**Background**

Hospitals, clinics and hotels disinfect rooms between users. Wiping misses surfaces, and a trolley with ultraviolet lamps needs someone to push it from place to place. We need a self-driving indoor robot that carries UV-C lamps to set places in a building, stands there with the lamps lit, and drives on. About 100 will be built a year.

**Goals**

- Light the room all round from each stop, with at least 280 W of UV-C lamps.
- Run for 3.5 hours with the lamps lit, from a 24 V battery at a total draw of 525 W.
- Drive at 1.2 m/s on level floors.
- Climb, and hold on, a 1 in 12 ramp, and cross 10 mm door sills.
- Stop for people and obstacles. Put the lamps out when a person comes near, even if one part of the lamp control has failed.
- Let one person change a lamp or the battery on site with hand tools.

**Constraints**

- It must pass through a 900 mm corridor and turn on the spot there.
- Height at most 1,850 mm; mass at most 110 kg.
- Dry indoor use, IP20. Outer parts near the lamps must live with ultraviolet light.
- It charges at an existing dock. The dock's tongue reaches 130 mm under the robot's rear and carries two sprung contacts, 60 mm apart, that meet the robot 42 mm above the floor.
- The maker builds mobile machines in small series. It has sheet-metal, machining, welding and assembly shops, and regular suppliers of castings, moulded, formed and printed plastics, springs, coatings, circuit boards, drives and sensors.

**Design reasoning**

**What the building asks of the machine**

I take 95 kg, or 932 N. Three cases size the running gear. A 1 in 12 ramp pulls back with 932 × 0.083 = 77 N. A 10 mm sill stops a small caster much harder than that. A dip in the floor can lift a driven wheel off the ground. For the tower I take a push of 140 N, 15 % of the weight, at 1.5 m.

**Light all round, under 1,850 mm**

A flat bank of lamps would leave half the room dark until the robot turned. I stand the tubes in a ring instead, round a polished reflector of 220 mm. Eight 40 W tubes give 320 W, and pair up on four twin ballasts.

The tubes are 838 mm long. They start 45 mm above a deck at 684 mm and end at 1,567 mm. Tubes of 1,200 mm would need fewer holders, but would end at 1,929 mm, above the limit.

A 100 × 3 mm aluminium column inside the reflector carries the top. The 140 N push bends it at the deck with 140 × 816 = 114,000 N mm. Over a section modulus of 21,500 mm³ that is 5 MPa. Four 25 mm steel tubes stand outside the lamps as a guard. Each lamp plugs in below and is steadied above by a PTFE sleeve.

**Turning in 900 mm**

Two driven wheels on a middle axle, with a caster at each corner, turn the robot about its own centre. The farthest point is 373 mm out, so it sweeps 746 mm. With the axle at the rear casters, 222 mm back, the nose would swing at 368 + 222 = 590 mm and need 1,180 mm.

**Keeping the tyres on the floor**

With six wheels on a rigid frame, a dip unloads the drive. Each drive therefore has 11 mm of travel each way. On a trailing arm 100 mm long, pivoted at axle height, the 125 N that a tyre pushes at a sill would change its load by 125 N, half of what it carries. I let the drive slide upright on two 12 mm posts, so traction leaves the load alone.

Two springs of 3 N/mm, squeezed by 30.5 mm, give 183 N. With about 67 N of the drive's own weight the tyre carries 250 N. At a friction of 0.6 both tyres push 300 N. The rear casters carry an estimated 270 N, and their 75 mm wheels need 270 × 25.5 / 27.5 = 250 N at a 10 mm sill.

**Torque at the wheel**

| Case | Needed per wheel | Available |
|---|---|---|
| Steady 1 in 12 ramp | 77 N × 0.1 m / 2 = 3.9 N m | 13 N m rated |
| 10 mm sill | 250 N × 0.1 m / 2 = 12.5 N m | 13 N m rated, 30 peak |
| Holding on the ramp | 3.9 N m | 0.3 × 30 = 9 N m from the brake |

The motor gives 0.5 N m through a 30:1 planetary gearbox at 87 %. The wheel's hub runs in its own two 6005 bearings, so the gearbox shaft carries torque and side thrust, but no radial load. The tyre's centre lies 10 mm outside the outer bearing's, which loads that bearing with 250 × 44 / 34 = 324 N, little for its size. The offset from tyre to posts is 49 mm. It gives 12 N m, or about 100 N on each bush at rest; the push at a sill roughly doubles that.

**Where the battery goes**

The two gearmotors end 14 mm apart, so the space between the wheels is full. The pack stands low behind them, between two chassis walls 234 mm apart. It holds 25.6 V × 72 Ah = 1,843 Wh, which lasts 3.5 hours at 525 W when new and run flat. It slides in from the rear on ramped acetal rails onto a floating socket. A steel bar holds it, and magnets hold the door to the bar. The charge contacts lie 42 mm up, 8 mm below the covers, where the dock's tongue passes.

**Stopping, and putting the light out**

From 1.35 m/s a ramp of 1.5 m/s² takes 0.61 m, and the safety laser's field reaches 0.95 m ahead. A second laser looks out at foot height, and two more watch the sides. The sprung bumper has 8 mm of travel and is the last resort, at a creep of 0.08 m/s.

Eight infrared sensors on the cap look 40° down. Two contactors in series feed the lamps. The lamp board holds one; the safety controller and the lamp board's latches hold the other.

**Parts for a hundred machines a year**

The chassis is laser-cut and bent sheet, 3 and 4 mm thick, steel except for its aluminium top plate, with tabs in slots to locate it. Bent parts need bend radii and holes clear of the bends, but no tools of their own. The body's frame is aluminium sheet on sawn posts. Wheel carriers are milled from 22 mm aluminium; hubs and bearing housings are turned from C45.

The curved covers could be injection moulded, but seven large moulds are too much tooling for this volume. I vacuum form them in 3 mm sheet. That asks for 3° of draft, rounded edges and, in the rear cover, grooves that widen toward the rear. The body's flat sides need no vacuum-forming tool and are laser cut, with one hot bend. The door's magnet blocks, the bumper's shoes and the side lasers' guards are printed.

Drives, casters, lasers, ballasts, contactors, controls and the pack are bought.

**Leads that move, and leads that come apart**

Leads run mostly inside, and pass the walls through grommets. Motor leads hang in loops that follow the suspension; the brake and encoder leads bow to keep slack. Two connectors join platform and body. One lead runs down the column, with slack to lift the cap 150 mm.

**Building it and opening it again**

Walls, bulkhead and partition go together first, then floors and casters. Each drive is built on the bench and slid in from the side. Bumper guides, safety laser and control rail follow, then the top plate. The body's frame is bolted on, and the tower on that. Covers come next and the battery last.

Taking off a side cover opens the way to drives and fuses. A lamp is lifted 17 mm out of its holder, swung aside and lowered out of its sleeve with the cap on.

**Check against the brief**

| Target | Verdict |
|---|---|
| 280 W of lamps, all round | Met: 320 W in a full ring. The legs cast narrow shadows; the dose at each stop is to be tested |
| 3.5 h at 525 W, 24 V | Not met in service: 1,843 / 525 = 3.51 h with a new pack run flat; nothing is left for ageing, so a larger pack is needed |
| 1.2 m/s | Met: 1.35 m/s |
| 1 in 12 ramp | Met: 3.9 N m against 13; brakes 9 |
| 10 mm sill | Met by calculation, 250 N of 300 N; to be tested on wet floors |
| Stop for people and obstacles | Not met in reverse; otherwise to be tested |
| Lamps out for a person, with one fault | To be tested, once the cap board, its lead and the lamp board, which both contactors share, are shown to fail safe or are doubled |
| Lamp and battery change by one person | Met for the lamp, without tools. The 19 kg pack lies behind two screws, but one person's low lift of it must be worked out, or a table supplied to slide it onto |
| Turn in 900 mm | Met as drawn, 746 mm; to be shown again with the casters moved out |
| 1,850 mm high | Met: 1,643 mm over the cap's screws |
| 110 kg | Met: 95 kg, an estimate until weighed |
| IP20 | Not met: a 12.5 mm ball passes the door's 22 mm finger hole and, from below, gaps of 35 mm beside the brakes, 32 mm beside the tyres and 43 mm behind the rear floor. The hole and the underside must be closed, then tested with the probe |
| Ultraviolet light on outer parts | To be tested: covers are painted, but sensor lenses, cable ties, side guards and controls are bare plastic; ties and guards need paint or metal, and the life of the rest must be worked out |
| Dock | Met: contacts 60 mm apart, 42 mm up and 349 − 235 = 114 mm in, within the tongue's 130 |

The main weakness is stability. Pushed backward at 1.5 m, the robot tips at 932 × 172 / 1,500 = 107 N at most, short of the 140 N I designed the tower for. It would take rear casters at least 54 mm farther back to cure it. I have traded that for a short base, a bad bargain beside patients and visitors. Sideways, with the casters' wheels swung in to 160 mm, it tips at 932 × 160 / 1,500 = 99 N at most, also short. Forward, with the wheels at 198 mm, 932 × 224 / 1,500 = 139 N at most falls just below it, so the front casters must move forward by at least 2 mm as well. Before release the rear casters must move back by at least those 54 mm and all four outward by at least 66 mm (140 × 1,500 / 932 − 160), and the side lasers must move out too, or the wider platform blocks their view down. With pivots 372 mm out and wheels reaching 62 mm beyond, the casters alone then sweep 868 mm, so it must be shown that the larger platform still turns in 900 mm, meets the dock's contacts and stands the 140 N push while the drives' springs help to tip it.

Reversing is allowed only at the creep, because no laser looks astern, so docking is slow. Even then the tyres could press someone against a wall with up to 300 N, and the two sonars astern report only to the computer. Before release the rear needs a pressure-sensitive edge that clears the dock and stops the drives through the safety controller. None of these changes is in the model yet: it still has the casters and side lasers in their old places, and lacks the rear edge.

design.py (build123d, millimetres) builds the pieces and their assembly, and ends with product, the parts list, where each made piece names the folder of its shop programs. Part 1 of 5:

FILE: design.py
"""Robot: a differential-drive platform, a body with the lamp electrics, and a tower of eight UV-C tubes.

The screen faces -y. The origin lies on the floor, midway between the drive wheels.
"""

import functools
import math

from build123d import *


# ---------------------------------------------------------------- outside
LENGTH, WIDTH, HEIGHT = 726, 650, 1640
WALL = 3  # of all formed covers
DRAFT = 3  # degrees, on the covers' flanks
SEAM_GAP = 1

BASE_HALF = 258
BUMPER_NOSE, FRONT_NOSE, REAR_NOSE = 368, 354, 349  # pressed home, the bumper still stands ahead of cover and body
CREASE_X, CREASE_BACK, SHOULDER_BACK, CREASE_R = 212, 62, 106, 24  # the facet at each corner of the platform, from the nose
FRONT_SEAM, REAR_SEAM = 130, 190  # ends of the side covers
HEM_Z, SLOT_LOW, SLOT_HIGH, SKIRT_Z = 50, 198, 238, 414
COVER_TOP = SKIRT_Z - SEAM_GAP
NOTCH_HALF, NOTCH_TOP_HALF, NOTCH_Z = 136, 124, 87
BUMPER_LIP, BUMPER_EDGE_R, SCALLOP_R = 26, 8, 76  # the bumper's top edge turns in, and is scalloped round the safety laser
BUMPER_TOP = 200  # at the seam; from there it falls toward the nose by the draft
WAIST_LOW, WAIST_HIGH = 28, 34  # the laser slot cuts so deep into each flank, at its floor and at its ceiling
GROOVE_R, GROOVE_LIP_R, GROOVE_FLARE = 3, 7, 2  # it runs on as a groove through the side covers and the rear cover's corners
LIGHT_Y, LIGHT_Z, LIGHT_D, LIGHT_DEEP = 30, 322, 116, 7.5  # status light
DOOR_W, DOOR_LOW, DOOR_HIGH, DOOR_R = 300, 98, 364, 12  # battery door
LEDGE_H, LEDGE_ANGLE = 12, 48  # behind the door's top and bottom edges

BODY_TOP, BODY_SEAM, BODY_EDGE_R, LIP_R = 690, 170, 9, 8
# nose, crease x, crease y, corner y, half width
SKIRT_ROW = (LENGTH - BUMPER_NOSE, 250, 238, 222, 293)
RIM_ROW = (330, 215, 245, 226, 287)
WELL_HALF_X, WELL_HALF_Y, WELL_R = 266, 214, 14  # the opening over the deck
SCREEN_Y, SCREEN_Z, SCREEN_TILT = -321, 568, 9
WINDOW_W, WINDOW_H = 164, 94
SONAR_Z, SONAR_D, SONAR_PITCH = 448, 22, 27
SONAR_FIXING = (56, 20)
REAR_SONAR_Z, REAR_SONAR_TURN = 78, 10
CONSOLE_Y, CONSOLE_Z, CONSOLE_SLOPE, CONSOLE_W = 274, 640, 45, 256
STOP_X, BUTTON_PITCH = 98, 44
PANEL_HOLE = 22.5  # for 22 mm controls to IEC 60947-5-1
VENTS, VENT_PITCH, VENT_W, VENT_H = 15, 14, 7, 76
POD_Y, POD_Z, POD_HOLE = -125, 618, 52
GUARD_D, GUARD_DROP, GUARD_T, GUARD_BACK, GUARD_FOOT = 60, 10, 10, 45, 20

DECK_Z = 684
LEG_X, LEG_Y, LEG_D, LEG_WALL, LEG_BEND = 252, 200, 25, 1.5, 125
LEG_END_R, LEG_SCREW_R = 116, (130, 150, 170)  # from the tower's axis
REFLECTOR_D, REFLECTOR_T = 220, 1
LAMPS, LAMP_R, LAMP_L, LAMP_D, LAMP_CAP_D = 8, 166, 838, 15, 19
SOCKET_H, SOCKET_D, SOCKET_PITCH = 45, 23, 38
LEG_TIE_Z = (940, 1220)  # on the rear right leg
CAP_D, CAP_H, CAP_T, CAP_R = 372, 30, 2, 4
MOTION_FLANGE, MOTION_BALL = (24, 15), 13
MOTION_TILT, MOTION_PEG, MOTION_PEG_D = 40, 9.5, 2.5  # each lens looks down, and a peg keeps it so

# ---------------------------------------------------------------- platform
THIN, SHEET, PLATE = 2, 3, 4  # sheet thicknesses
BEND_R = {THIN: 2, SHEET: 4, PLATE: 5}
FLOOR_Z, TOP_Z = 100, 406  # undersides of the floor and top plates
FLOOR_TOP = FLOOR_Z + PLATE
FLOOR_HALF, DRIVE_BAY, WHEEL_BAY = 242, 58, 110
BAY_HALF = 117  # inner face of the side walls
WALL_OUT = BAY_HALF + SHEET
WALL_FLANGE, WALL_FOOT, WALL_SCREW_X, FLOAT_HOLE = 35, 53, 136, 7  # the floors' M6 holes are wide, so that walls and posts find their places
BULKHEAD_Y, PARTITION_Y, BAY_END = -190, 61, 296
TAB_W, TAB_PLAY, BULKHEAD_TABS, PARTITION_TABS = 20, 0.4, (132, 300), (160, 330)  # tabs in the walls' slots; the play leaves room for the powder coat
CASTER_X, CASTER_Y, CASTER_D, CASTER_TRAIL = 184, 222, 75, 24  # as far out as they can swivel inside the covers
CASTER_HOLES = (61.5, 51.5)  # of a 77 x 67 caster plate
LOAD_BAR_W, LOAD_BAR_H, LOAD_BAR_L = 30, 12, 400

WHEEL_D, WHEEL_W = 200, 50
AXLE_Z = WHEEL_D / 2
# Each drive slides upright on two posts, so that driving and braking leave the load on its tyre as it is.
SLIDE_X, SLIDE_T, SLIDE_BOSS_R, SLIDE_TRAVEL = 138, 22, 46, 11  # the wheel carrier's inner face, thickness, boss and travel each way; the tyre rises inside the groove
SLIDE_POST_X, SLIDE_POST_Y, SLIDE_POST_D, SLIDE_POST_L = SLIDE_X + SLIDE_T / 2, 70, 12, 144
BUSH_D, BUSH_L = 14, 15
BUFFER_Y, BUFFER_H, BUMP_D, BUMP_H, BUMP_STUD = 102, 20, 30, 40, 16
BUFFER_STROKE = 5  # room under the carrier for the buffer to give
SPRING_D, SPRING_WIRE, SPRING_FREE, SPRING_COILS = 19, 2, 79.5, 11  # 250 N on each tyre, so that they push the rear casters over a 12 mm sill
SHIM_T = 2  # the washers under the springs set the preload: 6 N each, and there is room for four
SPRING_L = BUMP_H + SLIDE_TRAVEL - SHIM_T
BRACKET_Z = FLOOR_TOP + SLIDE_POST_L
SLIDE_LOW, SLIDE_TOP, TAIL_LOW = FLOOR_TOP + SLIDE_TRAVEL + BUFFER_STROKE, BRACKET_Z - SPRING_L - SHIM_T, FLOOR_TOP + BUFFER_H + SLIDE_TRAVEL
# along the axle, outward from the carrier's inner face
PILOT_D, GEARBOX_PCD, GEARBOX_L, MOTOR_L, BRAKE_L, ENCODER_L = 60, 70, 52, 40, 25, 14
BRAKE_D, ENCODER_D = 46, 42
RATIO, LEAD_IN, EDGE_BREAK = 30, 0.5, 0.3
BEARING_BORE, BEARING_D, BEARING_W = 25, 47, 12  # 6005
JOURNAL_D = BEARING_BORE + 0.01  # ground
BEARING_AT, BEARING_FLOAT, RELIEF_W = (10, 44), 0.5, 1.3
BEARING_END = BEARING_AT[1] + BEARING_W
SPACER_L = BEARING_AT[1] - BEARING_AT[0] - BEARING_W
HOUSING_FACE = SLIDE_T + 8
SHAFT_D, SHAFT_L, COLLAR_D, HUB_END, KEY_AT = 14, 40, 20, 5, 23
HUB_FLOOR, HUB_WASHER_T = SHAFT_L + 1, 5  # the end screw draws the hub against the shaft's collar
HUB_FLANGE, HUB_FACE, HUB_PILOT, WHEEL_PCD, WHEEL_BOLTS = 61, 69, 30, 44, 5
WHEEL_AT, RIM_T = 60, 6

BUMPER_TRAVEL, BUMPER_FLEX = 8, 3  # its sensors trip within half the travel; a hard knock bends it onto the floor plate and the slot floor
BRACE_H, BRACE_ANGLE = 40, 60
SHOE_L, SHOE_ANGLE, SHOE_TURN = 50, 6, 18  # the bumper's nose slides on the floor plate on two shoes
GUIDE_X, GUIDE_Y, GUIDE_Z = 218, -186, 148  # the guide block's front face at its bore
GUIDE_W, GUIDE_L, GUIDE_H, GUIDE_POCKET = 36, 52, 74, 16
GUIDE_LAND, GUIDE_RELIEF_D = 6, 10  # each rod swings in a short land, so that it can't jam when a push spreads the bumper
SENSOR_PITCH, SENSOR_L, SENSOR_THREAD = 18, 60, 22
RETURN_D, RETURN_WIRE, RETURN_FREE, RETURN_COILS = 12.5, 1, 37, 8
RETURN_L = GUIDE_POCKET + BUMPER_TRAVEL

LASER_Y, LASER_Z, LASER_BACK, LASER_HOOD = -276, 110, 52, 90
LOW_LASER_Y, LOW_LASER_BASE, LOW_LASER_D, LOW_LASER_H = -305, (70, 70, 14), 66, 43  # only its head shows in the notch, and ends above the hem
TRAY_BACK, TRAY_HALF, TRAY_GAP, TRAY_TAB = -260, 128, 36, 26  # the low laser's tray: its back, clear of the casters, with a gap for the leads and two tabs
SCANNER_W, SCANNER_BODY, SCANNER_H, SCANNER_FIXING = 60, 28, 63, 44
BAFFLE = ((127, -190), (224, -134))  # each wing of the slot's back, outside the 240 degree field
SPEAKER_Y = -125
BATTERY_W, BATTERY_H, RAIL_X, RAIL_W, RAIL_H, RAIL_L = 224, 250, 85, 20, 6, 228
BATTERY_Z, BATTERY_CHAMFER, LIP_GAP = FLOOR_TOP + 2, 6, 0.5
LIP_Z = BATTERY_Z + BATTERY_H + LIP_GAP  # the partition's lip holds the pack down long before the socket's float is used up
RAIL_LEAD, RAIL_TAPER, RAIL_DROP = 30, 5, 4  # each rail's nose lifts the pack off the sill and centres it
PLUG_Z, POLE_X, BAR_Z, MAGNET_X = 215, 12, 235, 80
PLUG, PLUG_NOSE, PLUG_BACK, PLUG_TAIL = (44, 20), 19, 22, 16
PLUG_FLOAT, PLUG_SCREW_X, MOUNT_HOLE, MOUNT_BORE, GROMMET_LIP = 2, 36, 12, 8, 2.2  # the socket floats in two rubber mounts, and is led in by chamfers as wide
PAD, PAD_FITTED = (200, 30, 6), 4
DIODE, DIODE_Z = (50, 40, 14), 172
CONTACT_X, CONTACT_Y, CONTACT_BLOCK = 30, 235, (140, 50, 55)  # the contacts' faces lie 8 under the hem, so a dock's tongue passes below the rear cover
SKI_L, SKI_ANGLE = 20, 30
# Drives, computer, power board and shunt regulator hang outside the walls, and their sockets and fuses face the side covers.
EAR_L, EAR_T = 12, 5
SERVO_Y, SERVO_Z, SERVO = -128, 320, (64, 100, 28)
COMPUTER_Y, COMPUTER_Z, COMPUTER, PORT_PITCH, PORT_ROW = 70, 343, (95, 160, 42), 15, 32
SHUNT_Y, SHUNT_Z, SHUNT = 152, 215, (44, 94, 35)
SWITCH_X, SWITCH_Y, SWITCH_Z, SWITCH_BODY = 182, 269, 325, (56, 56, 44)  # the main switch, on the face of its bracket
SWITCH_NECK_D, SWITCH_NECK_L, SWITCH_PLAY, SWITCH_STUD = 36, 38, 2, 16
RESCUE_Z = 180  # the socket for an outside supply, behind the battery door
UPPER_WAY, LOWER_WAY, MOTOR_WAY, BUMPER_WAY = (-60, 370), (-60, 318), (-118, 205), (-125, 148)  # y and z of the grommets in each wall
TIE_H, BAY_TIE_Z, DRIVE_TIE_Y, BUMPER_TIE_Y, SENSOR_TIE, SONAR_TIE = 14, 250, -35, -142, (182, -121), (200, 140)
BOW_X, BOW_Y, BOW_Z, BOW_PITCH = 60, 15, 200, 12  # the brake's and the encoder's leads bow astern, one over the other, so that they stay slack when the wheel drops
STOP_RAIL_Z, CONTROLLER_X, CONTROLLER_W, DRIVE_CONTACTOR_X, POLE_PITCH = 308, -45, 67.5, (60, 14), 13
BOARD_T, BOARD_LIFT, BOARD_EDGE = 1.6, 12, 5
POWER_BOARD, POWER_BOARD_Y, POWER_BOARD_Z, FUSE_Y, LAMP_FUSE, BOLT_H = (200, 100), 90, 344, 16, (62, -27), 10
POWER_PLUGS = {"plus": (-60, 36), "minus": (-60, -26), "left drive": (-83, -5), "right drive": (-60, -5), "payload": (-38, -5), "shunt": (-18, -5), "rescue": (4, -15),
               "right logic": (16, -40), "left logic": (22, -28), "controller": (30, -40), "sensors": (42, -28), "lamp control": (62, -40), "computer": (80, -41)}
COUPLING_X, COUPLING_Y, COUPLING_FLANGE, COUPLING_HOOD, COUPLING_INSERT = 140, -232, (96, 44, 4), (72, 40, 40), (64, 32)  # the two connectors between platform and body
COUPLING_H, COUPLING_TAIL, COUPLING_NOSE, COUPLING_FIXING = 26, 14, 12, (82, 30)
GROMMET_BIG, GROMMET_SMALL = 40, 30

# ---------------------------------------------------------------- inside the body and the tower
ADAPTER_Z = TOP_Z + PLATE + LOAD_BAR_H
ADAPTER_TOP = ADAPTER_Z + PLATE
POST_X, POST_Y, POST_W = 235, 170, 20
POST_L = DECK_Z - PLATE - ADAPTER_TOP
SIDE_PLATE_X, SIDE_PLATE_ROWS = POST_X + POST_W / 2, (460, 640)
BALLAST, BALLAST_ROWS = (280, 42, 30), (486, 544)
SHELL_ROWS, SHELL_SCREW_Y, PANEL_SCREW_Y = (446, 659), 183, 60
GASKET_T, GASKET_FREE, SCREEN_DEEP, VESA = 2, 3, 38, 75
FAN_X, FAN_Y, FAN_Z = 50, 296, 490
SKIRT_GAP = 11  # round the adapter plate: the fans' air leaves here, too narrow for a finger
RAIL_Y, DIN_RAIL_L = 110, 200
LAMP_BOARD, LAMP_BOARD_Y = (150, 100), -115
LAMP_PLUGS = {"supply": (-57, 40), "stop": (-43, 41), "key": (-32, 41), "interlock": (-16, 41), "first coil": (14, 41), "second coil": (31, 41), "left fan": (46, 41), "right fan": (56, 41),
              "motion": (-42, -42), "sonar": (16, -41), "screen": (33, -41), "link": (52, -41), **{f"monitor {k + 1}": (67, 24 - 16 * k) for k in range(4)}}
CAP_BOARD, CAP_PLUG = (80, 80), (33, 15)
CARRIER_Z, CARRIER_D = HEIGHT - CAP_H, CAP_D - 2 * CAP_T - 2
LEG_TOP = CARRIER_Z + SHEET + LEG_D / 2  # the axis of a leg's level end
COLUMN_D, COLUMN_WALL, FLANGE_T, FLANGE_PCD, FLANGE_SCREWS = 100, 3, 8, 180, 6
FLANGE_D, FLANGE_BORE, FLANGE_RECESS, FLANGE_LEAD = REFLECTOR_D - 2 * REFLECTOR_T - 0.3, 70, 2, 2
FLANGE_FLATS, FLANGE_RELIEF = 12, 2.5  # short lands centre the reflector; over the flats between them it may be oval, or 4 short in its girth
RECESS_D = COLUMN_D + 0.6
COLUMN_L = CARRIER_Z - DECK_Z - 2 * (FLANGE_T - FLANGE_RECESS)
FOOT_T, SLEEVE_L, SLEEVE_LAND, SLEEVE_RELIEF = 3, 60, 8, 21
INSERT_D, INSERT_L, INSERT_HEAD_D, INSERT_HEAD = 21.6, 64, 28, 8
INSERT_FLATS = INSERT_D + 2 * LEG_WALL
SENSOR_Z = CARRIER_Z + 16
TRUNK_SWING = 35  # the motion sensors' lead zigzags down the column, and its slack lets the cap lift 150 to be unplugged

# ---------------------------------------------------------------- catalogue units
CABLE_TIE_W, CABLE_TIE_T, CABLE_TIE_HEAD = 4.8, 1.3, (8, 5.6, 7.9)
# key, fan and loudspeaker
PARALLEL_KEY_B = 5  # width
PARALLEL_KEY_H = 5  # height
PARALLEL_KEY_L = 25  # length over the round ends
PARALLEL_KEY_CHAMFER = 0.3  # chamfer of the long edges
FAN_S = 80  # side of the square frame
FAN_T = 25  # depth of the frame
FAN_P = 71.5  # pitch of the four screw holes
FAN_HOLE = 4.3  # screw hole
FAN_FL = 4  # thickness of each of the two flanges
FAN_BORE = 76.4  # air duct's inner diameter
FAN_HUB = 35  # rotor hub's diameter
FAN_BLADES = 7  # blades
FAN_ARMS = 4  # struts that hold the motor
FAN_ARM = 3  # depth of the struts
FAN_WIRE = 1.4  # lead's outer diameter
SPEAKER_FRAME_W = 66  # frame's width, both ways
SPEAKER_FRAME_DEEP = 33  # depth behind the flange
SPEAKER_FRAME_CUT = 61  # cut-out
SPEAKER_FRAME_PITCH = 53  # between the screw holes, both ways
SPEAKER_FRAME_HOLE = 3.6  # screw hole
SPEAKER_FRAME_TRAY = 19  # basket depth
SPEAKER_FRAME_MAG = 45  # magnet diameter
SPEAKER_FRAME_MAG_T = 8  # magnet thickness
SPEAKER_FRAME_MAG_ID = 22  # magnet's hole
SPEAKER_FRAME_PLATE = 3  # thickness of each steel plate at the magnet

# ---------------------------------------------------------------- threads: pitch, clearance hole, hole for a clinch nut
PITCH = {3: 0.5, 4: 0.7, 5: 0.8, 6: 1, 8: 1.25}
CLEAR = {3: 3.4, 4: 4.5, 5: 5.5, 6: 6.6, 8: 9}
CLINCH = {3: 4.2, 4: 5.4, 5: 6.4, 6: 8.7}

SIDES = (1, -1)
X, Y, Z = Vector(1, 0, 0), Vector(0, 1, 0), Vector(0, 0, 1)
BELOW, ABOVE = (Align.CENTER, Align.CENTER, Align.MAX), (Align.CENTER, Align.CENTER, Align.MIN)


def sin(degrees):
    return math.sin(math.radians(degrees))


def cos(degrees):
    return math.cos(math.radians(degrees))


def tan(degrees):
    return math.tan(math.radians(degrees))


# ================================================================ seats: where a part bears, with z pointing out of the work
def seat(point, way, along=None):
    return Location(Plane(origin=point, x_dir=along, z_dir=way))


def axis_of(place):
    return Plane(place).z_dir


def pair(point, way):
    """A seat on the right and its mirror image on the left."""
    p, w = Vector(point), Vector(way)
    return [seat((s * p.X, p.Y, p.Z), (s * w.X, w.Y, w.Z)) for s in SIDES]


def pairs(points, way):
    return [place for point in points for place in pair(point, way)]


def moved(seats, by):
    return [place * Pos(0, 0, by) for place in seats]


def behind(seats, grip):
    """The seats of the nuts on the far side."""
    return [place * Pos(0, 0, -grip) * Rot(180, 0, 0) for place in seats]


def grid(place, wide, high):
    return [place * Pos(i * wide / 2, j * high / 2) for i in SIDES for j in SIDES]


def ring(place, pcd, count, start=0):
    return [place * Rot(0, 0, start + 360 * k / count) * Pos(pcd / 2, 0) for k in range(count)]


def right(seats):
    return [place for place in seats if place.position.X > 0]


def seen_from(place, seats):
    return [place.inverse() * s for s in seats]


def base_flank(y, z, seam, depth=0):
    """Seats on the drafted flanks of a front or rear cover of the platform."""
    way = Vector(cos(DRAFT), math.copysign(sin(DRAFT), y), 0)
    return pair(Vector(BASE_HALF - (abs(y) - seam) * tan(DRAFT), y, z) - way * depth, way)


def body_row(z):
    share = (z - SKIRT_Z) / (BODY_TOP - SKIRT_Z)
    return [low + (high - low) * share for low, high in zip(SKIRT_ROW, RIM_ROW)]


BODY_LEAN = (SKIRT_ROW[4] - RIM_ROW[4]) / (BODY_TOP - SKIRT_Z)
NOSE_LEAN = (SKIRT_ROW[0] - RIM_ROW[0]) / (BODY_TOP - SKIRT_Z)


def body_flank(y, z):
    """Seats on the body's flanks, which lean in, and taper beyond the seams."""
    past = max(abs(y) - BODY_SEAM, 0)
    return pair((body_row(z)[4] - past * tan(DRAFT), y, z), Vector(1, math.copysign(tan(DRAFT), y) if past else 0, BODY_LEAN).normalized())


def arc_radius(half_chord, rise):
    return (half_chord**2 + rise**2) / (2 * rise)


BASE_R = arc_radius(CREASE_X, CREASE_BACK)
NOSE_R = arc_radius(body_row(SONAR_Z)[1], body_row(SONAR_Z)[0] - body_row(SONAR_Z)[2])

# covers
BUMPER_SCREWS = [s for dz in (-15, 15) for s in base_flank(GUIDE_Y + 14, GUIDE_Z + dz, FRONT_SEAM)]
FRONT_COVER_SCREWS = [s for z in (256, 385) for s in base_flank(-180, z, FRONT_SEAM)]
REAR_COVER_SCREWS = [s for z in (124, 385) for s in base_flank(208, z, REAR_SEAM)]
SIDE_COVER_SCREWS = pairs([(BASE_HALF, y, z) for z in (124, 385) for y in (-119, 165)], X)
STATUS_LIGHTS = pair((BASE_HALF - LIGHT_DEEP, LIGHT_Y, LIGHT_Z), X)
SHELL_SCREWS = [s for y in (-SHELL_SCREW_Y, SHELL_SCREW_Y) for z in SHELL_ROWS for s in body_flank(y, z)]
PANEL_SCREWS = [s for y in (-PANEL_SCREW_Y, PANEL_SCREW_Y) for z in SHELL_ROWS for s in body_flank(y, z)]
SCREEN = seat((0, SCREEN_Y, SCREEN_Z), (0, -cos(SCREEN_TILT), sin(SCREEN_TILT)), X)
CONSOLE = seat((0, CONSOLE_Y, CONSOLE_Z), (0, sin(CONSOLE_SLOPE), cos(CONSOLE_SLOPE)), X)
STOP_BUTTON, KEY_SWITCH = CONSOLE * Pos(-STOP_X, 0), CONSOLE * Pos(STOP_X, 0)
PUSH_BUTTONS = [CONSOLE * Pos(k * BUTTON_PITCH, 0) for k in (-1, 0, 1)]  # on, off, brake release
CONTROLS = [STOP_BUTTON, KEY_SWITCH, *PUSH_BUTTONS]
SONAR_FACES = [(seat((0, -body_row(SONAR_Z)[0], SONAR_Z), (0, -1, NOSE_LEAN), X), NOSE_R)] + [
    (Pos(0, REAR_NOSE - BASE_R) * Rot(0, 0, s * REAR_SONAR_TURN) * seat((0, BASE_R, REAR_SONAR_Z), Y, X), BASE_R) for s in SIDES]
SONARS = [face * Pos(0, 0, -WALL - (SONAR_FIXING[0] / 2 + 3) ** 2 / (2 * (r - WALL))) for face, r in SONAR_FACES]  # their posts meet the curved wall
SONAR_EYES = [face * Pos(s * SONAR_PITCH / 2, 0) for face, r in SONAR_FACES for s in SIDES]
SONAR_SCREWS = [s for face, r in SONAR_FACES for s in grid(face * Pos(0, 0, -(SONAR_FIXING[0] / 2 - 4) ** 2 / (2 * r)), *SONAR_FIXING)]
POD_OPENINGS = body_flank(POD_Y, POD_Z)
POD_GUARDS = [seat(s.position, axis_of(s), Y) for s in body_flank(POD_Y, POD_Z - GUARD_DROP)]
GUARD_FIXING = [Pos(GUARD_BACK, dy) * Rot(180, 0, 0) for dy in (-9, 9)]
GUARD_SCREWS = [guard * s * Pos(0, 0, 2 * WALL) for guard in POD_GUARDS for s in GUARD_FIXING]
DOUBLERS = [POD_GUARDS[0] * Pos(0, 0, -2 * WALL), POD_GUARDS[1] * Pos(0, 0, -WALL) * Rot(180, 0, 0)]
DOOR_BLOCKS = [seat((s * MAGNET_X, BAY_END + SHEET, BAR_Z), Y, s * X) for s in SIDES]

# chassis
CASTERS = [Pos(s * CASTER_X, e * CASTER_Y, FLOOR_Z) for e in (-1, 1) for s in SIDES]
CASTER_BOLTS = [s for place in CASTERS for s in grid(place * Pos(0, 0, -2.5) * Rot(180, 0, 0), *CASTER_HOLES)]
CASTER_NUTS = [Pos(s.position.X, s.position.Y, FLOOR_TOP + (SHEET if abs(s.position.X) < CASTER_X else 0)) for s in CASTER_BOLTS]
FLOOR_SCREWS = pairs([(WALL_SCREW_X, y, FLOOR_Z) for y in (-140, 140)], -Z)
BULKHEAD_SCREWS = pairs([(WALL_OUT, BULKHEAD_Y + 19, z) for z in (166, 214, 262)], X)
PARTITION_SCREWS = pairs([(WALL_OUT, PARTITION_Y - 19, z) for z in (200, 236)], X)
LOAD_BARS = [Pos(s * WALL_SCREW_X, 0, TOP_Z + PLATE) for s in SIDES]
BAR_FIXING, BAR_TAPS = [Pos(0, y, LOAD_BAR_H) for y in (-165, -55, 55, 165)], [Pos(0, y, LOAD_BAR_H) for y in (-130, 0, 130)]
LOAD_BAR_SCREWS = [bar * s for bar in LOAD_BARS for s in BAR_FIXING]
ADAPTER_SCREWS = moved([bar * s for bar in LOAD_BARS for s in BAR_TAPS], PLATE)
WALL_GROMMETS = pairs([(WALL_OUT, *UPPER_WAY), (WALL_OUT, *LOWER_WAY)], X)
WALL_EYELETS = pairs([(WALL_OUT, *MOTOR_WAY), (WALL_OUT, *BUMPER_WAY)], X)
LASER_GROMMET, DECK_GROMMET, CARRIER_GROMMET = seat((75, BULKHEAD_Y, 150), -Y), Pos(0, 0, DECK_Z), Pos(0, 0, CARRIER_Z + SHEET)
COUPLINGS = [Pos(s * COUPLING_X, COUPLING_Y, TOP_Z + PLATE) for s in SIDES]
COUPLING_FEET = grid(Pos(0, 0, COUPLING_FLANGE[2]), *COUPLING_FIXING)
COUPLING_TAPS = [Pos(s * COUPLING_FIXING[0] / 2, 0, COUPLING_H) for s in SIDES]
COUPLING_SCREWS = [coupling * s for coupling in COUPLINGS for s in COUPLING_FEET]
HOOD_SCREWS = moved([coupling * s for coupling in COUPLINGS for s in COUPLING_TAPS], PLATE)

# drives
AXLES = [seat((s * SLIDE_X, 0, AXLE_Z), s * X, Y) for s in SIDES]
SLIDES = [seat((s * SLIDE_POST_X - SLIDE_T / 2, 0, AXLE_Z), X, Y) for s in SIDES]
SLIDE_POSTS = [Pos(s * SLIDE_POST_X, e * SLIDE_POST_Y, FLOOR_TOP) for s in SIDES for e in (-1, 1)]
POST_FOOT_SCREWS, POST_HEAD_SCREWS = behind(SLIDE_POSTS, PLATE), moved(SLIDE_POSTS, SLIDE_POST_L + PLATE)
SHIMS = moved(SLIDE_POSTS, SLIDE_TOP - FLOOR_TOP)
SPRING_SEATS = moved(SHIMS, SHIM_T)
BUSHES = [mouth for place in SHIMS for mouth in (place, *behind([place], SLIDE_TOP - SLIDE_LOW))]
GEARBOX_FIXING = ring(Location(), GEARBOX_PCD, 4, 45)
GEARBOX_SCREWS = [axle * s * Pos(0, 0, HOUSING_FACE) for axle in AXLES for s in GEARBOX_FIXING]
WHEEL_FIXING = ring(Pos(0, 0, HUB_FACE), WHEEL_PCD, WHEEL_BOLTS)
WHEEL_SCREWS = [axle * s * Pos(0, 0, RIM_T) for axle in AXLES for s in WHEEL_FIXING]
HUB_SCREWS = moved(AXLES, HUB_FLOOR + HUB_WASHER_T)
KEY = seat((SHAFT_D / 2 - 3, 0, KEY_AT), X, Z)  # keyway to DIN 6885
BEARINGS = [axle * Pos(0, 0, at) for axle in AXLES for at in BEARING_AT]
BUFFERS, BUMP_STOPS = pair((SLIDE_POST_X, BUFFER_Y, FLOOR_TOP), Z), pair((SLIDE_POST_X, 0, BRACKET_Z), -Z)
SPRING_BRACKETS = [Pos(s * SLIDE_POST_X, 0, BRACKET_Z) * Rot(0, 0, 90 - 90 * s) for s in SIDES]
BRACKET_SCREWS = pairs([(WALL_OUT + PLATE, k * SLIDE_POST_Y, BRACKET_Z + 26) for k in (-1, 0, 1)], X)

# bumper
GUIDES = [Pos(s * GUIDE_X, GUIDE_Y, GUIDE_Z) for s in SIDES]
GUIDE_SOLE = [seat((e * 12, GUIDE_L / 2, FLOOR_TOP - GUIDE_Z), -Z) for e in SIDES]
GUIDE_SCREWS = moved([guide * s for guide in GUIDES for s in GUIDE_SOLE], PLATE)
GUIDE_RODS = pair((GUIDE_X, GUIDE_Y + GUIDE_L, GUIDE_Z), Y)
BUMPER_SENSORS = pairs([(GUIDE_X, GUIDE_Y + 1, GUIDE_Z + e * SENSOR_PITCH) for e in SIDES], Y)
BRACE = Pos(0, BASE_R - BUMPER_NOSE, GUIDE_Z) * Rot(0, 0, 180)
SHOES = [BRACE * Rot(0, 0, s * SHOE_TURN) for s in SIDES]
JAM_NUTS = moved(BUMPER_SENSORS, GUIDE_L - 1)
BUMPER_BRACKETS = [Pos(s * GUIDE_X, GUIDE_Y - BUMPER_TRAVEL, GUIDE_Z) * Rot(0, 90 - 90 * s, 0) for s in SIDES]
ROD_NUTS = behind(GUIDE_RODS, GUIDE_L + BUMPER_TRAVEL + SHEET)

# the platform's electrics
LASER = Pos(0, LASER_Y, LASER_Z)
LASER_FIXING = grid(seat((0, LASER_BACK, 42), Y, X), 72, 44)
LASER_SCREWS = moved([LASER * s for s in LASER_FIXING], SHEET)
LASER_FOOT_SCREWS = pair((20, LASER_Y + LASER_BACK + 21, FLOOR_TOP + SHEET), Z)
SCANNERS = [seat((0, LOW_LASER_Y, FLOOR_Z), -Z, Y)] + [seat((s * (SIDE_PLATE_X + PLATE), POD_Y, POD_Z), s * X, Y) for s in SIDES]
SCANNER_TAPS = grid(Rot(180, 0, 0), SCANNER_FIXING, SCANNER_FIXING)[::3]
SCANNER_SCREWS = moved([scanner * s for scanner in SCANNERS for s in SCANNER_TAPS], PLATE)
TRAY_SCREWS = pairs([(x, TRAY_BACK + 15, FLOOR_Z - THIN) for x in (40, 108)], -Z)
LINER_SCREWS = pairs([(80, BULKHEAD_Y - THIN, z) for z in (218, 258)], -Y)
SPEAKER = seat((0, SPEAKER_Y, FLOOR_Z), -Z, X)
SPEAKER_SCREWS = grid(SPEAKER * Pos(0, 0, 0.8), SPEAKER_FRAME_PITCH, SPEAKER_FRAME_PITCH)
ANTENNAS = pair((96, BULKHEAD_Y, 335), -Y)
RAILS = [Pos(s * RAIL_X, (PARTITION_Y + BAY_END) / 2, FLOOR_TOP) for s in SIDES]
RAIL_FIXING = [Pos(0, y, RAIL_H - 0.5) for y in (-95, -12, 71)]
RAIL_SCREWS = [rail * s for rail in RAILS for s in RAIL_FIXING]
BATTERY_PLUG = seat((0, PARTITION_Y - SHEET, PLUG_Z), Y, X)
POLES = [BATTERY_PLUG * Pos(s * POLE_X, 0) for s in SIDES]  # plus, minus
PLUG_MOUNTS = pair((PLUG_SCREW_X, PARTITION_Y, PLUG_Z), Y)
PLUG_WASHERS, PLUG_SCREWS = moved(PLUG_MOUNTS, GROMMET_LIP), moved(PLUG_MOUNTS, GROMMET_LIP + 1)
DIODE_AT = seat((CONTACT_X, PARTITION_Y - SHEET, DIODE_Z), -Y, X)
DIODE_TAPS = [Pos(s * 18, 0) * Rot(180, 0, 0) for s in SIDES]
DIODE_SCREWS = moved([DIODE_AT * s for s in DIODE_TAPS], SHEET)
BAR_SCREWS, BAR_PAD = pair((WALL_SCREW_X, BAY_END + SHEET, BAR_Z), Y), seat((0, BAY_END, BAR_Z), -Y, X)
BLOCK = seat((0, CONTACT_Y, FLOOR_Z - CONTACT_BLOCK[2]), -Z, X)
BLOCK_SCREWS = [BLOCK * Pos(s * 60, 0) for s in SIDES]
CONTACTS = [BLOCK * Pos(s * CONTACT_X, 0) for s in SIDES]
CONTACT_FIXING, CONTACT_TAG = [Pos(0, e * 14, SHEET) for e in SIDES], seat((0, 34, 0), -Z, Y)
CONTACT_SCREWS = [contact * s for contact in CONTACTS for s in CONTACT_FIXING]
LUGS = [contact * CONTACT_TAG for contact in CONTACTS]
TIES = {"Front floor-1": [seat((0, y, FLOOR_Z), -Z, X) for y in (-178, -72)] + [seat((s * SENSOR_TIE[0], SENSOR_TIE[1], FLOOR_TOP), Z, Y) for s in SIDES],
        "Rear floor-1": [seat((0, y, FLOOR_Z), -Z, X) for y in (75, 130)],
        "Right wall-1": [seat((BAY_HALF, y, BAY_TIE_Z), -X, Y) for y in (DRIVE_TIE_Y, BUMPER_TIE_Y)],
        "Left wall-1": [seat((-BAY_HALF, y, BAY_TIE_Z), X, Y) for y in (DRIVE_TIE_Y, BUMPER_TIE_Y)] + [seat((-WALL_OUT, *SONAR_TIE), -X, Z)]}
TIE_MOUNTS = [place for seats in TIES.values() for place in seats]


def ears(size):
    """The two screw seats of a unit that hangs on a wall."""
    return [Pos(0, e * (size[1] + EAR_L) / 2, EAR_T) for e in SIDES]


COMPUTER_AT, SHUNT_AT = seat((-WALL_OUT, COMPUTER_Y, COMPUTER_Z), -X, Z), seat((WALL_OUT, SHUNT_Y, SHUNT_Z), X, Y)
COMPUTER_SCREWS, SHUNT_SCREWS = [COMPUTER_AT * s for s in ears(COMPUTER)], [SHUNT_AT * s for s in ears(SHUNT)]
SERVOS = [seat((s * WALL_OUT, SERVO_Y, SERVO_Z), s * X, s * Y) for s in SIDES]
SERVO_SCREWS, SERVO_SOCKETS = [servo * s for servo in SERVOS for s in ears(SERVO)], [Pos(0, e * 30, SERVO[2]) for e in SIDES]  # supply above, motor below
EAR_SCREWS = SERVO_SCREWS + COMPUTER_SCREWS + SHUNT_SCREWS
MAIN_SWITCH = seat((SWITCH_X, SWITCH_Y, SWITCH_Z), Y, X)
SWITCH_TAPS = grid(Pos(0, 0, -PLATE), 42, 42)[::3]
SWITCH_STUDS = [Pos(s * 13, 0, -PLATE - SWITCH_BODY[2]) * Rot(180, 0, 0) for s in SIDES]  # from the battery, to the power board
SWITCH_SCREWS = moved([MAIN_SWITCH * s for s in SWITCH_TAPS], PLATE)
SWITCH_FOOT_SCREWS = [seat((WALL_OUT + PLATE, SWITCH_Y - 26, SWITCH_Z + e * 36), X) for e in SIDES]
RESCUE_SOCKET = seat((WALL_SCREW_X, BAY_END, RESCUE_Z), Y)
DIN_FIXING = [Pos(s * (DIN_RAIL_L / 2 - 10), 0, 1) for s in SIDES]
STOP_RAIL = seat((0, BULKHEAD_Y, STOP_RAIL_Z), -Y, X)
STOP_RAIL_SCREWS = [STOP_RAIL * s for s in DIN_FIXING]
POWER_BOARD_AT = seat((BAY_HALF + BOARD_LIFT, POWER_BOARD_Y, POWER_BOARD_Z), X, Y)
LAMP_BOARD_AT = Pos(0, LAMP_BOARD_Y, ADAPTER_Z + BOARD_LIFT)
CAP_BOARD_AT = Pos(0, 0, HEIGHT - BOARD_LIFT) * Rot(180, 0, 0)


def board_holes(size):
    """In the corners, and halfway along a long board."""
    return [Pos(i * (size[0] / 2 - BOARD_EDGE), j * (size[1] / 2 - BOARD_EDGE), BOARD_T) for i in ((-1, 0, 1) if size[0] > 100 else (-1, 1)) for j in SIDES]


POWER_BOARD_SCREWS, LAMP_BOARD_SCREWS, CAP_BOARD_SCREWS = [
    [place * s for s in board_holes(size)] for place, size in ((POWER_BOARD_AT, POWER_BOARD), (LAMP_BOARD_AT, LAMP_BOARD), (CAP_BOARD_AT, CAP_BOARD))]
POWER_STANDOFFS, LAMP_STANDOFFS, CAP_STANDOFFS = [behind(screws, BOARD_T + BOARD_LIFT) for screws in (POWER_BOARD_SCREWS, LAMP_BOARD_SCREWS, CAP_BOARD_SCREWS)]
BOARD_SCREWS, STANDOFFS = POWER_BOARD_SCREWS + LAMP_BOARD_SCREWS + CAP_BOARD_SCREWS, POWER_STANDOFFS + LAMP_STANDOFFS + CAP_STANDOFFS

# body
POSTS = [Pos(s * POST_X, e * POST_Y, ADAPTER_TOP) for s in SIDES for e in (-1, 1)]
POST_SCREWS = behind(POSTS, PLATE)
DECK_SCREWS = moved(POSTS, POST_L + PLATE)
SIDE_PLATES = [Pos(s * (SIDE_PLATE_X + PLATE / 2), 0, 0) for s in SIDES]
SIDE_PLATE_SCREWS = pairs([(SIDE_PLATE_X + PLATE, e * POST_Y, z) for e in SIDES for z in SIDE_PLATE_ROWS], X)
BALLASTS = [seat((s * SIDE_PLATE_X, 0, z), -s * X, Y) for s in SIDES for z in BALLAST_ROWS]
BALLAST_FIXING = [Pos(e * (BALLAST[0] / 2 + 7), 0, THIN) for e in SIDES]
BALLAST_SCREWS = [ballast * s for ballast in BALLASTS for s in BALLAST_FIXING]
DISPLAY = SCREEN * Pos(0, 0, -WALL - GASKET_T)
DISPLAY_TAPS = grid(Pos(0, 0, -SCREEN_DEEP) * Rot(180, 0, 0), VESA, VESA)  # VESA 75
DISPLAY_SCREWS = moved([DISPLAY * s for s in DISPLAY_TAPS], SHEET)
STAND_SCREWS, STAND_TOP_SCREWS = pair((66, -253, ADAPTER_TOP + SHEET), Z), pair((36, -204, DECK_Z), Z)
STAND_BACK = DISPLAY * Pos(0, 0, -SCREEN_DEEP)
STAND_GROMMET = STAND_BACK * Pos(0, -90)
SMALL_GROMMETS = WALL_EYELETS + [LASER_GROMMET, STAND_GROMMET, CARRIER_GROMMET]
FANS = [seat((s * FAN_X, FAN_Y, FAN_Z), Y, X) for s in SIDES]
FAN_SCREWS = [s for fan in FANS for s in grid(fan * Pos(0, 0, -SHEET) * Rot(180, 0, 0), FAN_P, FAN_P)]
FAN_FOOT_SCREWS = pair((FAN_X, FAN_Y - 22, ADAPTER_TOP + SHEET), Z)
DIN_RAIL = Pos(0, RAIL_Y, ADAPTER_TOP)
DIN_SCREWS = [DIN_RAIL * s for s in DIN_FIXING]
CONTACTOR_X, BREAKER_X, TERMINAL_X = (58, 12), (-22, -41), -66
RAIL_DEEP, RAIL_SHOULDER = 76, 52

# tower
LAMP_TURNS = [Rot(0, 0, 360 / LAMPS * (k + 0.5)) for k in range(LAMPS)]
SOCKETS = [turn * Pos(LAMP_R, 0, DECK_Z) for turn in LAMP_TURNS]
SOCKET_FIXING = [Pos(s * SOCKET_PITCH / 2, 0) for s in SIDES]
SOCKET_SCREWS = [socket * s for socket in SOCKETS for s in SOCKET_FIXING]
SLEEVES = moved(SOCKETS, CARRIER_Z - DECK_Z)
MOTION_SENSORS = [turn * seat((CAP_D / 2, 0, SENSOR_Z), X, Y) for turn in LAMP_TURNS]
MOTION_PEGS = [sensor * Pos(MOTION_PEG, 0) for sensor in MOTION_SENSORS]
MOTION_LENS = Pos(0, 0, 2.5) * Rot(MOTION_TILT, 0, 0) * Pos(0, 0, 5)  # on a sensor; it sees 45 degrees all round this axis
CAP_PLUGS = [Rot(0, 0, 90 * k) * seat((CAP_PLUG[0], e * CAP_PLUG[1], BOARD_T + 2.5), X) for k in range(4) for e in (-1, 1)]  # on the cap board, facing outward
LEG_REACH = math.hypot(LEG_X, LEG_Y)
LEGS = [seat((s * LEG_X, e * LEG_Y, DECK_Z), Z, (-s, -e * LEG_Y / LEG_X, 0)) for s in SIDES for e in (-1, 1)]  # x points to the axis
LEG_TIES = [Pos(LEG_X, LEG_Y, z) for z in LEG_TIE_Z]
LEG_HOLES = [Pos(LEG_REACH - r, 0, LEG_TOP - DECK_Z) for r in LEG_SCREW_R]
INSERTS = [leg * LEG_HOLES[1] * Pos(0, 0, (INSERT_FLATS - LEG_D) / 2) * Rot(0, 90, 0) for leg in LEGS]
INSERT_TAPS = [seat((-INSERT_D / 2, 0, LEG_SCREW_R[1] - r), -X) for r in LEG_SCREW_R]
LEG_SCREWS = behind([leg * s for leg in LEGS for s in LEG_HOLES[::2]], LEG_D / 2 + SHEET)
CAP_SCREWS = moved([leg * LEG_HOLES[1] for leg in LEGS], LEG_D / 2 + CAP_T)
FOOT_SCREWS = behind(LEGS, PLATE)
FLANGES = [Pos(0, 0, DECK_Z), Pos(0, 0, CARRIER_Z) * Rot(0, 180, 0)]
FLANGE_TAPS = ring(Rot(180, 0, 0), FLANGE_PCD, FLANGE_SCREWS)
COLUMN_SCREWS = moved([FLANGES[0] * s for s in FLANGE_TAPS], PLATE) + moved([FLANGES[1] * s for s in FLANGE_TAPS], SHEET)


# ================================================================ features
def holes(seats, d, deep, proud=1):
    with Locations(*moved(seats, proud)):
        Cylinder(d / 2, deep + proud, align=BELOW, mode=Mode.SUBTRACT)


def sunk_holes(seats, m, deep):
    """For countersunk screws to ISO 10642."""
    head, bore = 2.24 * m, CLEAR[m]
    with BuildPart() as tool:
        turned((0, 1), (head + 2, 1), (bore, (bore - head) / 2), (bore, -deep), (0, -deep))
    with Locations(*seats):
        add(tool.part, rotation=(0, 0, 30), mode=Mode.SUBTRACT)


def lead_in(place, d):
    with Locations(place):
        Cone(d / 2 - LEAD_IN, d / 2 + LEAD_IN, 2 * LEAD_IN, align=BELOW, mode=Mode.SUBTRACT)


def drilled(seats, d, deep):
    """Blind, with the drill's point."""
    holes(seats, d, deep)
    with Locations(*moved(seats, -deep)):
        Cone(0, d / 2, d / 2 / tan(59), align=BELOW, mode=Mode.SUBTRACT)


def tapped(seats, m, deep):
    holes(seats, m, deep)
    drilled(seats, m - PITCH[m], deep + 3 * PITCH[m])


def turned(*corners):
    """Revolves a half section, given as (diameter, z), about z."""
    with BuildSketch(Plane.XZ) as section:
        Polygon(*[(d / 2, z) for d, z in corners], align=None)
    revolve(section.sketch, Axis.Z)


def flange(corner, out, up, wide, high, t, angle=90, tongue=1):
    """A flange bent toward up. corner: the middle of the line where its outer face meets that of the sheet; high: its length from there."""
    r = BEND_R[t]
    back = (r + t) * tan(angle / 2)

    def on_bend(radius, a, on=0):
        return (radius * sin(a) + on * cos(a) - back, r + t - radius * cos(a) + on * sin(a))

    with BuildSketch(Plane(corner, x_dir=out, z_dir=Vector(out).cross(Vector(up)))) as profile:
        with BuildLine():
            for radius in (r, r + t):
                ThreePointArc(on_bend(radius, 0), on_bend(radius, angle / 2), on_bend(radius, angle))
            Polyline(on_bend(r, angle), on_bend(r, angle, high - back), on_bend(r + t, angle, high - back), on_bend(r + t, angle))
            Polyline(on_bend(r, 0), on_bend(r, 0, -tongue), on_bend(r + t, 0, -tongue), on_bend(r + t, 0))
        make_face()
    extrude(profile.sketch, wide / 2, both=True)


def cover_tabs(screws, level, up, t, wide=22):
    """Tabs bent from a level plate, whose outer face lies at z = level, to lie against the inside of a cover; with their holes."""
    for place in moved(screws, -WALL):
        way = axis_of(place)
        out = Vector(way.X, way.Y, 0).normalized()
        slope = math.degrees(math.asin(way.dot(up)))
        rise = abs(place.position.Z - level) / cos(slope)
        corner = place.position - (up * cos(slope) - out * sin(slope)) * rise
        flange(corner, out, up, wide, rise + 9, t, 90 + slope, tongue=20)
    holes(moved(screws, -WALL), 4 if t == PLATE else CLINCH[4], t + 1)


def symmetric(*half):
    """A polygon from the corners of its right half."""
    Polygon(*half, *[(-x, y) for x, y in reversed(half) if x], align=None)


def scoop(floor, wide, high, radius, slope, deep, wall=0):
    """The room of a sunk panel whose sides rise at slope; with wall, that under its skin."""
    with BuildPart() as room:
        for rise in (0, deep):
            grow = wall * tan(slope / 2) + rise / tan(slope)
            with BuildSketch(floor * Pos(0, 0, rise - wall)):
                RectangleRounded(wide + 2 * grow, high + 2 * grow, radius + grow)
        loft(ruled=True)
    return room.part


def keep(x=(-999, 999), y=(-999, 999), z=(0, 999)):
    """Trims a formed skin to its size."""
    with Locations((sum(x) / 2, sum(y) / 2, sum(z) / 2)):
        Box(x[1] - x[0], y[1] - y[0], z[1] - z[0], mode=Mode.INTERSECT)


# ================================================================ the platform's covers, vacuum formed
def base_outline(nose, seam):
    """One end of the platform with sharp corners, its nose toward -y, drawn on past the seam."""
    shoulder, end = [BASE_HALF - (y - seam) * tan(DRAFT) for y in (nose - SHOULDER_BACK, seam - 60)]
    crease = CREASE_BACK - nose
    with BuildSketch() as outline:
        with BuildLine():
            ThreePointArc((-CREASE_X, crease), (0, -nose), (CREASE_X, crease))
            Polyline((CREASE_X, crease), (shoulder, SHOULDER_BACK - nose), (end, 60 - seam), (-end, 60 - seam), (-shoulder, SHOULDER_BACK - nose), (-CREASE_X, crease))
        make_face()
    return outline.sketch


def base_plan(nose, seam, wall=0):
    with BuildSketch() as plan:
        add(base_outline(nose, seam))
        fillet(plan.vertices().filter_by_position(Axis.Y, -nose + 1, -seam), CREASE_R)
        if wall:
            offset(amount=-wall, kind=Kind.INTERSECTION)
    return plan.sketch


def base_form(nose, seam, low, high, wall=0, turn=0):
    with BuildPart() as form:
        extrude(Pos(0, 0, low) * Rot(0, 0, turn) * base_plan(nose, seam, wall), high - low, dir=Z)
    return form.part


def bumper_notch():
    """The low laser looks out here."""
    with BuildSketch(Plane.XZ) as notch:
        symmetric((NOTCH_HALF + (NOTCH_HALF - NOTCH_TOP_HALF) / 2, HEM_Z - (NOTCH_Z - HEM_Z) / 2), (NOTCH_TOP_HALF, NOTCH_Z))
        fillet(notch.vertices().group_by(Axis.Y)[-1], 18)
        fillet(notch.vertices().group_by(Axis.Y)[0], 6)
    return notch.sketch


def bumper_opening(gap=0):
    """Inside the bumper's lip, from above."""
    with BuildSketch() as opening:
        add(base_outline(BUMPER_NOSE, FRONT_SEAM))
        offset(amount=-BUMPER_LIP - gap, kind=Kind.INTERSECTION)
        with Locations((0, LASER_Y)):
            Circle(SCALLOP_R - gap)
        fillet(opening.vertices().filter_by(lambda v: abs(v.X) > 1), CREASE_R)
    return opening.sketch

def bumper_form(wall=0):
    with BuildPart() as form:
        add(base_form(BUMPER_NOSE, FRONT_SEAM, 0, BUMPER_TOP - wall, wall))
        draft(form.faces().sort_by(Axis.Z)[-1], Plane.XZ.offset(FRONT_SEAM), DRAFT)
        fillet([e for e in form.faces().sort_by(Axis.Z)[-1].edges() if e.center().Y < -FRONT_SEAM], BUMPER_EDGE_R - wall)
    return form.part


def make_bumper():
    with BuildPart() as bumper:
        add(bumper_form())
        add(bumper_form(WALL), mode=Mode.SUBTRACT)
        keep(y=(-999, -FRONT_SEAM - BUMPER_TRAVEL - 2), z=(HEM_Z, 999))
        extrude(bumper_opening(), SLOT_HIGH, dir=Z, mode=Mode.SUBTRACT)
        extrude(bumper_notch(), BUMPER_NOSE + 1, dir=-Y, mode=Mode.SUBTRACT)
        holes(BUMPER_SCREWS, CLEAR[4], WALL + 1)
    return bumper.part


def make_front_cover():
    with BuildPart() as cover:
        add(base_form(FRONT_NOSE, FRONT_SEAM, SLOT_HIGH, COVER_TOP))
        add(base_form(FRONT_NOSE, FRONT_SEAM, SLOT_HIGH - 1, COVER_TOP + 1, WALL), mode=Mode.SUBTRACT)
        keep(y=(-999, -FRONT_SEAM - SEAM_GAP))
        holes(FRONT_COVER_SCREWS, CLEAR[4], WALL + 1)
    return cover.part


def door_outline(gap=0):
    with BuildSketch(Plane.XZ) as outline:
        with Locations((0, (DOOR_LOW + DOOR_HIGH) / 2)):
            RectangleRounded(DOOR_W - 2 * gap, DOOR_HIGH - DOOR_LOW - 2 * gap, DOOR_R - gap)
    return outline.sketch


def switch_opening():
    with BuildSketch(Plane.XZ) as opening:
        with Locations((SWITCH_X, SWITCH_Z)):
            Circle(SWITCH_NECK_D / 2 + SWITCH_PLAY)
    return opening.sketch


def groove(start, end, wall, flare=0):
    """The room of the laser slot where it runs along the right flank; with wall, that under its skin. flare: its sides open so much behind the rear seam."""
    out = 20
    with BuildPart() as room:
        with BuildSketch(Plane.XZ.offset(-start)):
            Polygon((BASE_HALF + out, SLOT_LOW - out * tan(DRAFT)), (BASE_HALF + out, SLOT_HIGH + out * tan(DRAFT)),
                    (BASE_HALF - WAIST_HIGH, SLOT_HIGH - WAIST_HIGH * tan(DRAFT)), (BASE_HALF - WAIST_LOW, SLOT_LOW + WAIST_LOW * tan(DRAFT)), align=None)
            if wall:
                offset(amount=wall, kind=Kind.INTERSECTION)
        extrude(amount=start - end)
        if flare:
            draft(room.faces().filter_by(Axis.Y, reverse=True), Plane.XZ.offset(-REAR_SEAM), flare)
        fillet(room.edges().group_by(Axis.Y)[1].sort_by(Axis.X)[:2], GROOVE_R + wall)
    return room.part


def sink_grooves(form, rooms, radius):
    """Takes these grooves out of a form from end to end, and rounds their lips."""
    skin, ends = form.part.shell(), form.part.bounding_box()
    add(rooms, mode=Mode.SUBTRACT)
    cut = form.edges(Select.NEW).filter_by_position(Axis.Y, ends.min.Y + 1, ends.max.Y - 1)
    fillet([e for e in cut if skin.distance_to(e @ 0.5) < 0.01], radius)


@functools.cache
def rear_cover_form(wall=0):
    """The grooves widen toward the rear to leave the tool, and run out in the corner facets."""
    start = REAR_SEAM - 15
    room = groove(start - 1, REAR_NOSE, wall, GROOVE_FLARE)
    with BuildPart() as form:
        add(base_form(REAR_NOSE, REAR_SEAM, 0, SKIRT_Z + 50, wall, turn=180))
        keep(y=(start, 999))
        sink_grooves(form, [room, room.mirror(Plane.YZ)], GROOVE_LIP_R - wall)
    return form.part


def make_rear_cover():
    with BuildPart() as cover:
        add(rear_cover_form())
        add(rear_cover_form(WALL), mode=Mode.SUBTRACT)
        keep(y=(REAR_SEAM + SEAM_GAP, 999), z=(HEM_Z, COVER_TOP))
        extrude(door_outline(), REAR_NOSE + 1, dir=Y, mode=Mode.SUBTRACT)
        extrude(switch_opening(), REAR_NOSE + 1, dir=Y, mode=Mode.SUBTRACT)
        holes(REAR_COVER_SCREWS, CLEAR[4], WALL + 1)
        holes(SONAR_EYES[2:], SONAR_D + 1, 2 * WALL)
        sunk_holes(SONAR_SCREWS[4:], 3, 2 * WALL)
    return cover.part


FINGER_HOLE, FINGER_D = seat((0, REAR_NOSE, DOOR_HIGH - 28), Y), 22


def make_battery_door():
    with BuildPart() as opening:
        add(base_form(REAR_NOSE, REAR_SEAM, HEM_Z, SKIRT_Z, turn=180))
        extrude(door_outline(SEAM_GAP), REAR_NOSE + 1, dir=Y, mode=Mode.INTERSECT)
    with BuildPart() as door:
        thicken(opening.faces().sort_by(Axis.Y)[-1], -WALL)
        holes([FINGER_HOLE], FINGER_D, 2 * WALL)
    return door.part


LEDGE_R = BASE_R - WALL - 0.05  # its outer face, with room for the glue
LEDGES = [Pos(0, REAR_NOSE - BASE_R, z) for z in (DOOR_LOW, DOOR_HIGH)]


def make_door_ledge():
    """Half of it is bonded inside the rear cover, and the door lies against the other half. The lower one is the battery's sill."""
    with BuildPart() as ledge:
        with BuildSketch(Plane.XZ.rotated((0, 0, 90 - LEDGE_ANGLE / 2))):
            with Locations((LEDGE_R - WALL / 2, 0)):
                Rectangle(WALL, LEDGE_H)
        revolve(axis=Axis.Z, revolution_arc=LEDGE_ANGLE)
    return ledge.part


def make_door_block():
    """Bonded inside the door; its magnet holds on the battery bar."""
    with BuildPart() as block:
        Box(22, 34, 50, align=ABOVE)
        with Locations(seat((-MAGNET_X, 0, REAR_NOSE - BASE_R - BAY_END - SHEET), Y)):
            Cylinder(BASE_R - WALL, 40, mode=Mode.INTERSECT)
        holes([Rot(180, 0, 0)], 12.2, 3)
    return block.part


def side_cover_form(wall=0):
    grow = wall * tan(35 / 2)
    with BuildPart() as form:
        with Locations((BASE_HALF - wall, (REAR_SEAM - FRONT_SEAM) / 2, (HEM_Z + SKIRT_Z) / 2)):
            Box(100, REAR_SEAM + FRONT_SEAM + 30, SKIRT_Z - HEM_Z + 30, align=(Align.MAX, Align.CENTER, Align.CENTER))
        sink_grooves(form, groove(-REAR_NOSE, REAR_NOSE, wall), GROOVE_LIP_R - wall)
        with Locations(STATUS_LIGHTS[0] * Pos(0, 0, -wall)):
            Cone(LIGHT_D / 2 + 3 + grow, LIGHT_D / 2 + 3 + grow + 14 / tan(35), 14, align=ABOVE, mode=Mode.SUBTRACT)
    return form.part


def make_right_cover():
    with BuildPart() as cover:
        add(side_cover_form())
        add(side_cover_form(WALL), mode=Mode.SUBTRACT)
        keep(y=(-FRONT_SEAM, REAR_SEAM), z=(HEM_Z, COVER_TOP))
        holes(right(SIDE_COVER_SCREWS), CLEAR[4], WALL + 1)
        holes(STATUS_LIGHTS[:1], PANEL_HOLE, WALL + 1)
    return cover.part


def make_left_cover():
    return mirror(make_right_cover(), Plane.YZ)


# ================================================================ the body's shells, vacuum formed
def body_plan(z, wall):
    """A bowed nose between two rounded shoulders, toward -y."""
    nose, crease_x, crease_y, corner_y, half = body_row(z)
    corner_x, end_x = [half - (y - BODY_SEAM) * tan(DRAFT) for y in (corner_y, 100)]
    with BuildSketch(Plane.XY.offset(z)) as plan:
        with BuildLine():
            ThreePointArc((-crease_x, -crease_y), (0, -nose), (crease_x, -crease_y))
            Polyline((crease_x, -crease_y), (corner_x, -corner_y), (end_x, -100), (-end_x, -100), (-corner_x, -corner_y), (-crease_x, -crease_y))
        make_face()
        fillet([v for v in plan.vertices() if math.isclose(abs(v.X), crease_x)], 20)
        fillet([v for v in plan.vertices() if math.isclose(abs(v.X), corner_x)], 34)
        if wall:
            offset(amount=-wall, kind=Kind.INTERSECTION)
    return plan.sketch


@functools.cache
def body_end(wall):
    with BuildPart() as end:
        loft([body_plan(SKIRT_Z - 15, wall), body_plan(BODY_TOP + 10, wall)], ruled=True)
        split(bisect_by=Plane((0, -BODY_SEAM, BODY_TOP - wall), X, (0, -sin(DRAFT), cos(DRAFT))), keep=Keep.BOTTOM)
        fillet([e for e in end.faces().sort_by(Axis.Z)[-1].edges() if e.center().Y < -110], BODY_EDGE_R - wall)
    return end.part


def sink(form, room, radius):
    """Takes a room out of a form, and rounds the lip."""
    before = form.part
    add(room, mode=Mode.SUBTRACT)
    fillet([e for e in form.edges() if all(shape.shell().distance_to(e @ 0.5) < 0.01 for shape in (before, room))], radius)


@functools.cache
def front_shell_form(wall=0):
    with BuildPart() as form:
        add(body_end(wall))
        sink(form, scoop(SCREEN, WINDOW_W + 18, WINDOW_H + 16, 8, 33, 40, wall), LIP_R - wall)
    return form.part


@functools.cache
def rear_shell_form(wall=0):
    with BuildPart() as form:
        add(Rot(0, 0, 180) * body_end(wall))
        add(scoop(CONSOLE, CONSOLE_W, 400, 8, 25, 90, wall), mode=Mode.SUBTRACT)
    return form.part


def deck_well(end):
    """The opening over the deck, at the front (-1) or the rear (1)."""
    with BuildSketch(Plane.XY.offset(DECK_Z - 10)) as well:
        with Locations((0, end * (WELL_HALF_Y - 32))):
            RectangleRounded(2 * WELL_HALF_X, 64, WELL_R)
    return well.sketch


def screen_window():
    with BuildSketch(Plane.XZ) as window:
        with Locations((0, SCREEN_Z - WALL * sin(SCREEN_TILT) / 2)):
            RectangleRounded(WINDOW_W, WINDOW_H, 3.5)
    return window.sketch


def vent_slots():
    with BuildSketch(Plane.XZ) as slots:
        with Locations((0, FAN_Z)):
            with GridLocations(VENT_PITCH, 0, VENTS, 1):
                SlotOverall(VENT_H, VENT_W, rotation=90)
    return slots.sketch


def make_front_shell():
    with BuildPart() as shell:
        add(front_shell_form())
        add(front_shell_form(WALL), mode=Mode.SUBTRACT)
        keep(y=(-999, -BODY_SEAM), z=(SKIRT_Z, 999))
        extrude(screen_window(), LENGTH, dir=-Y, mode=Mode.SUBTRACT)
        extrude(deck_well(-1), 30, mode=Mode.SUBTRACT)
        holes(SONAR_EYES[:2], SONAR_D + 1, 2 * WALL)
        sunk_holes(SONAR_SCREWS[:4], 3, 2 * WALL)
        holes(SHELL_SCREWS[:4], CLEAR[4], WALL + 1)
    return shell.part


def make_rear_shell():
    with BuildPart() as shell:
        add(rear_shell_form())
        add(rear_shell_form(WALL), mode=Mode.SUBTRACT)
        keep(y=(BODY_SEAM, 999), z=(SKIRT_Z, 999))
        extrude(vent_slots(), LENGTH, dir=Y, mode=Mode.SUBTRACT)
        extrude(deck_well(1), 30, mode=Mode.SUBTRACT)
        holes(CONTROLS, PANEL_HOLE, WALL + 1)
        holes(SHELL_SCREWS[4:], CLEAR[4], WALL + 1)
    return shell.part
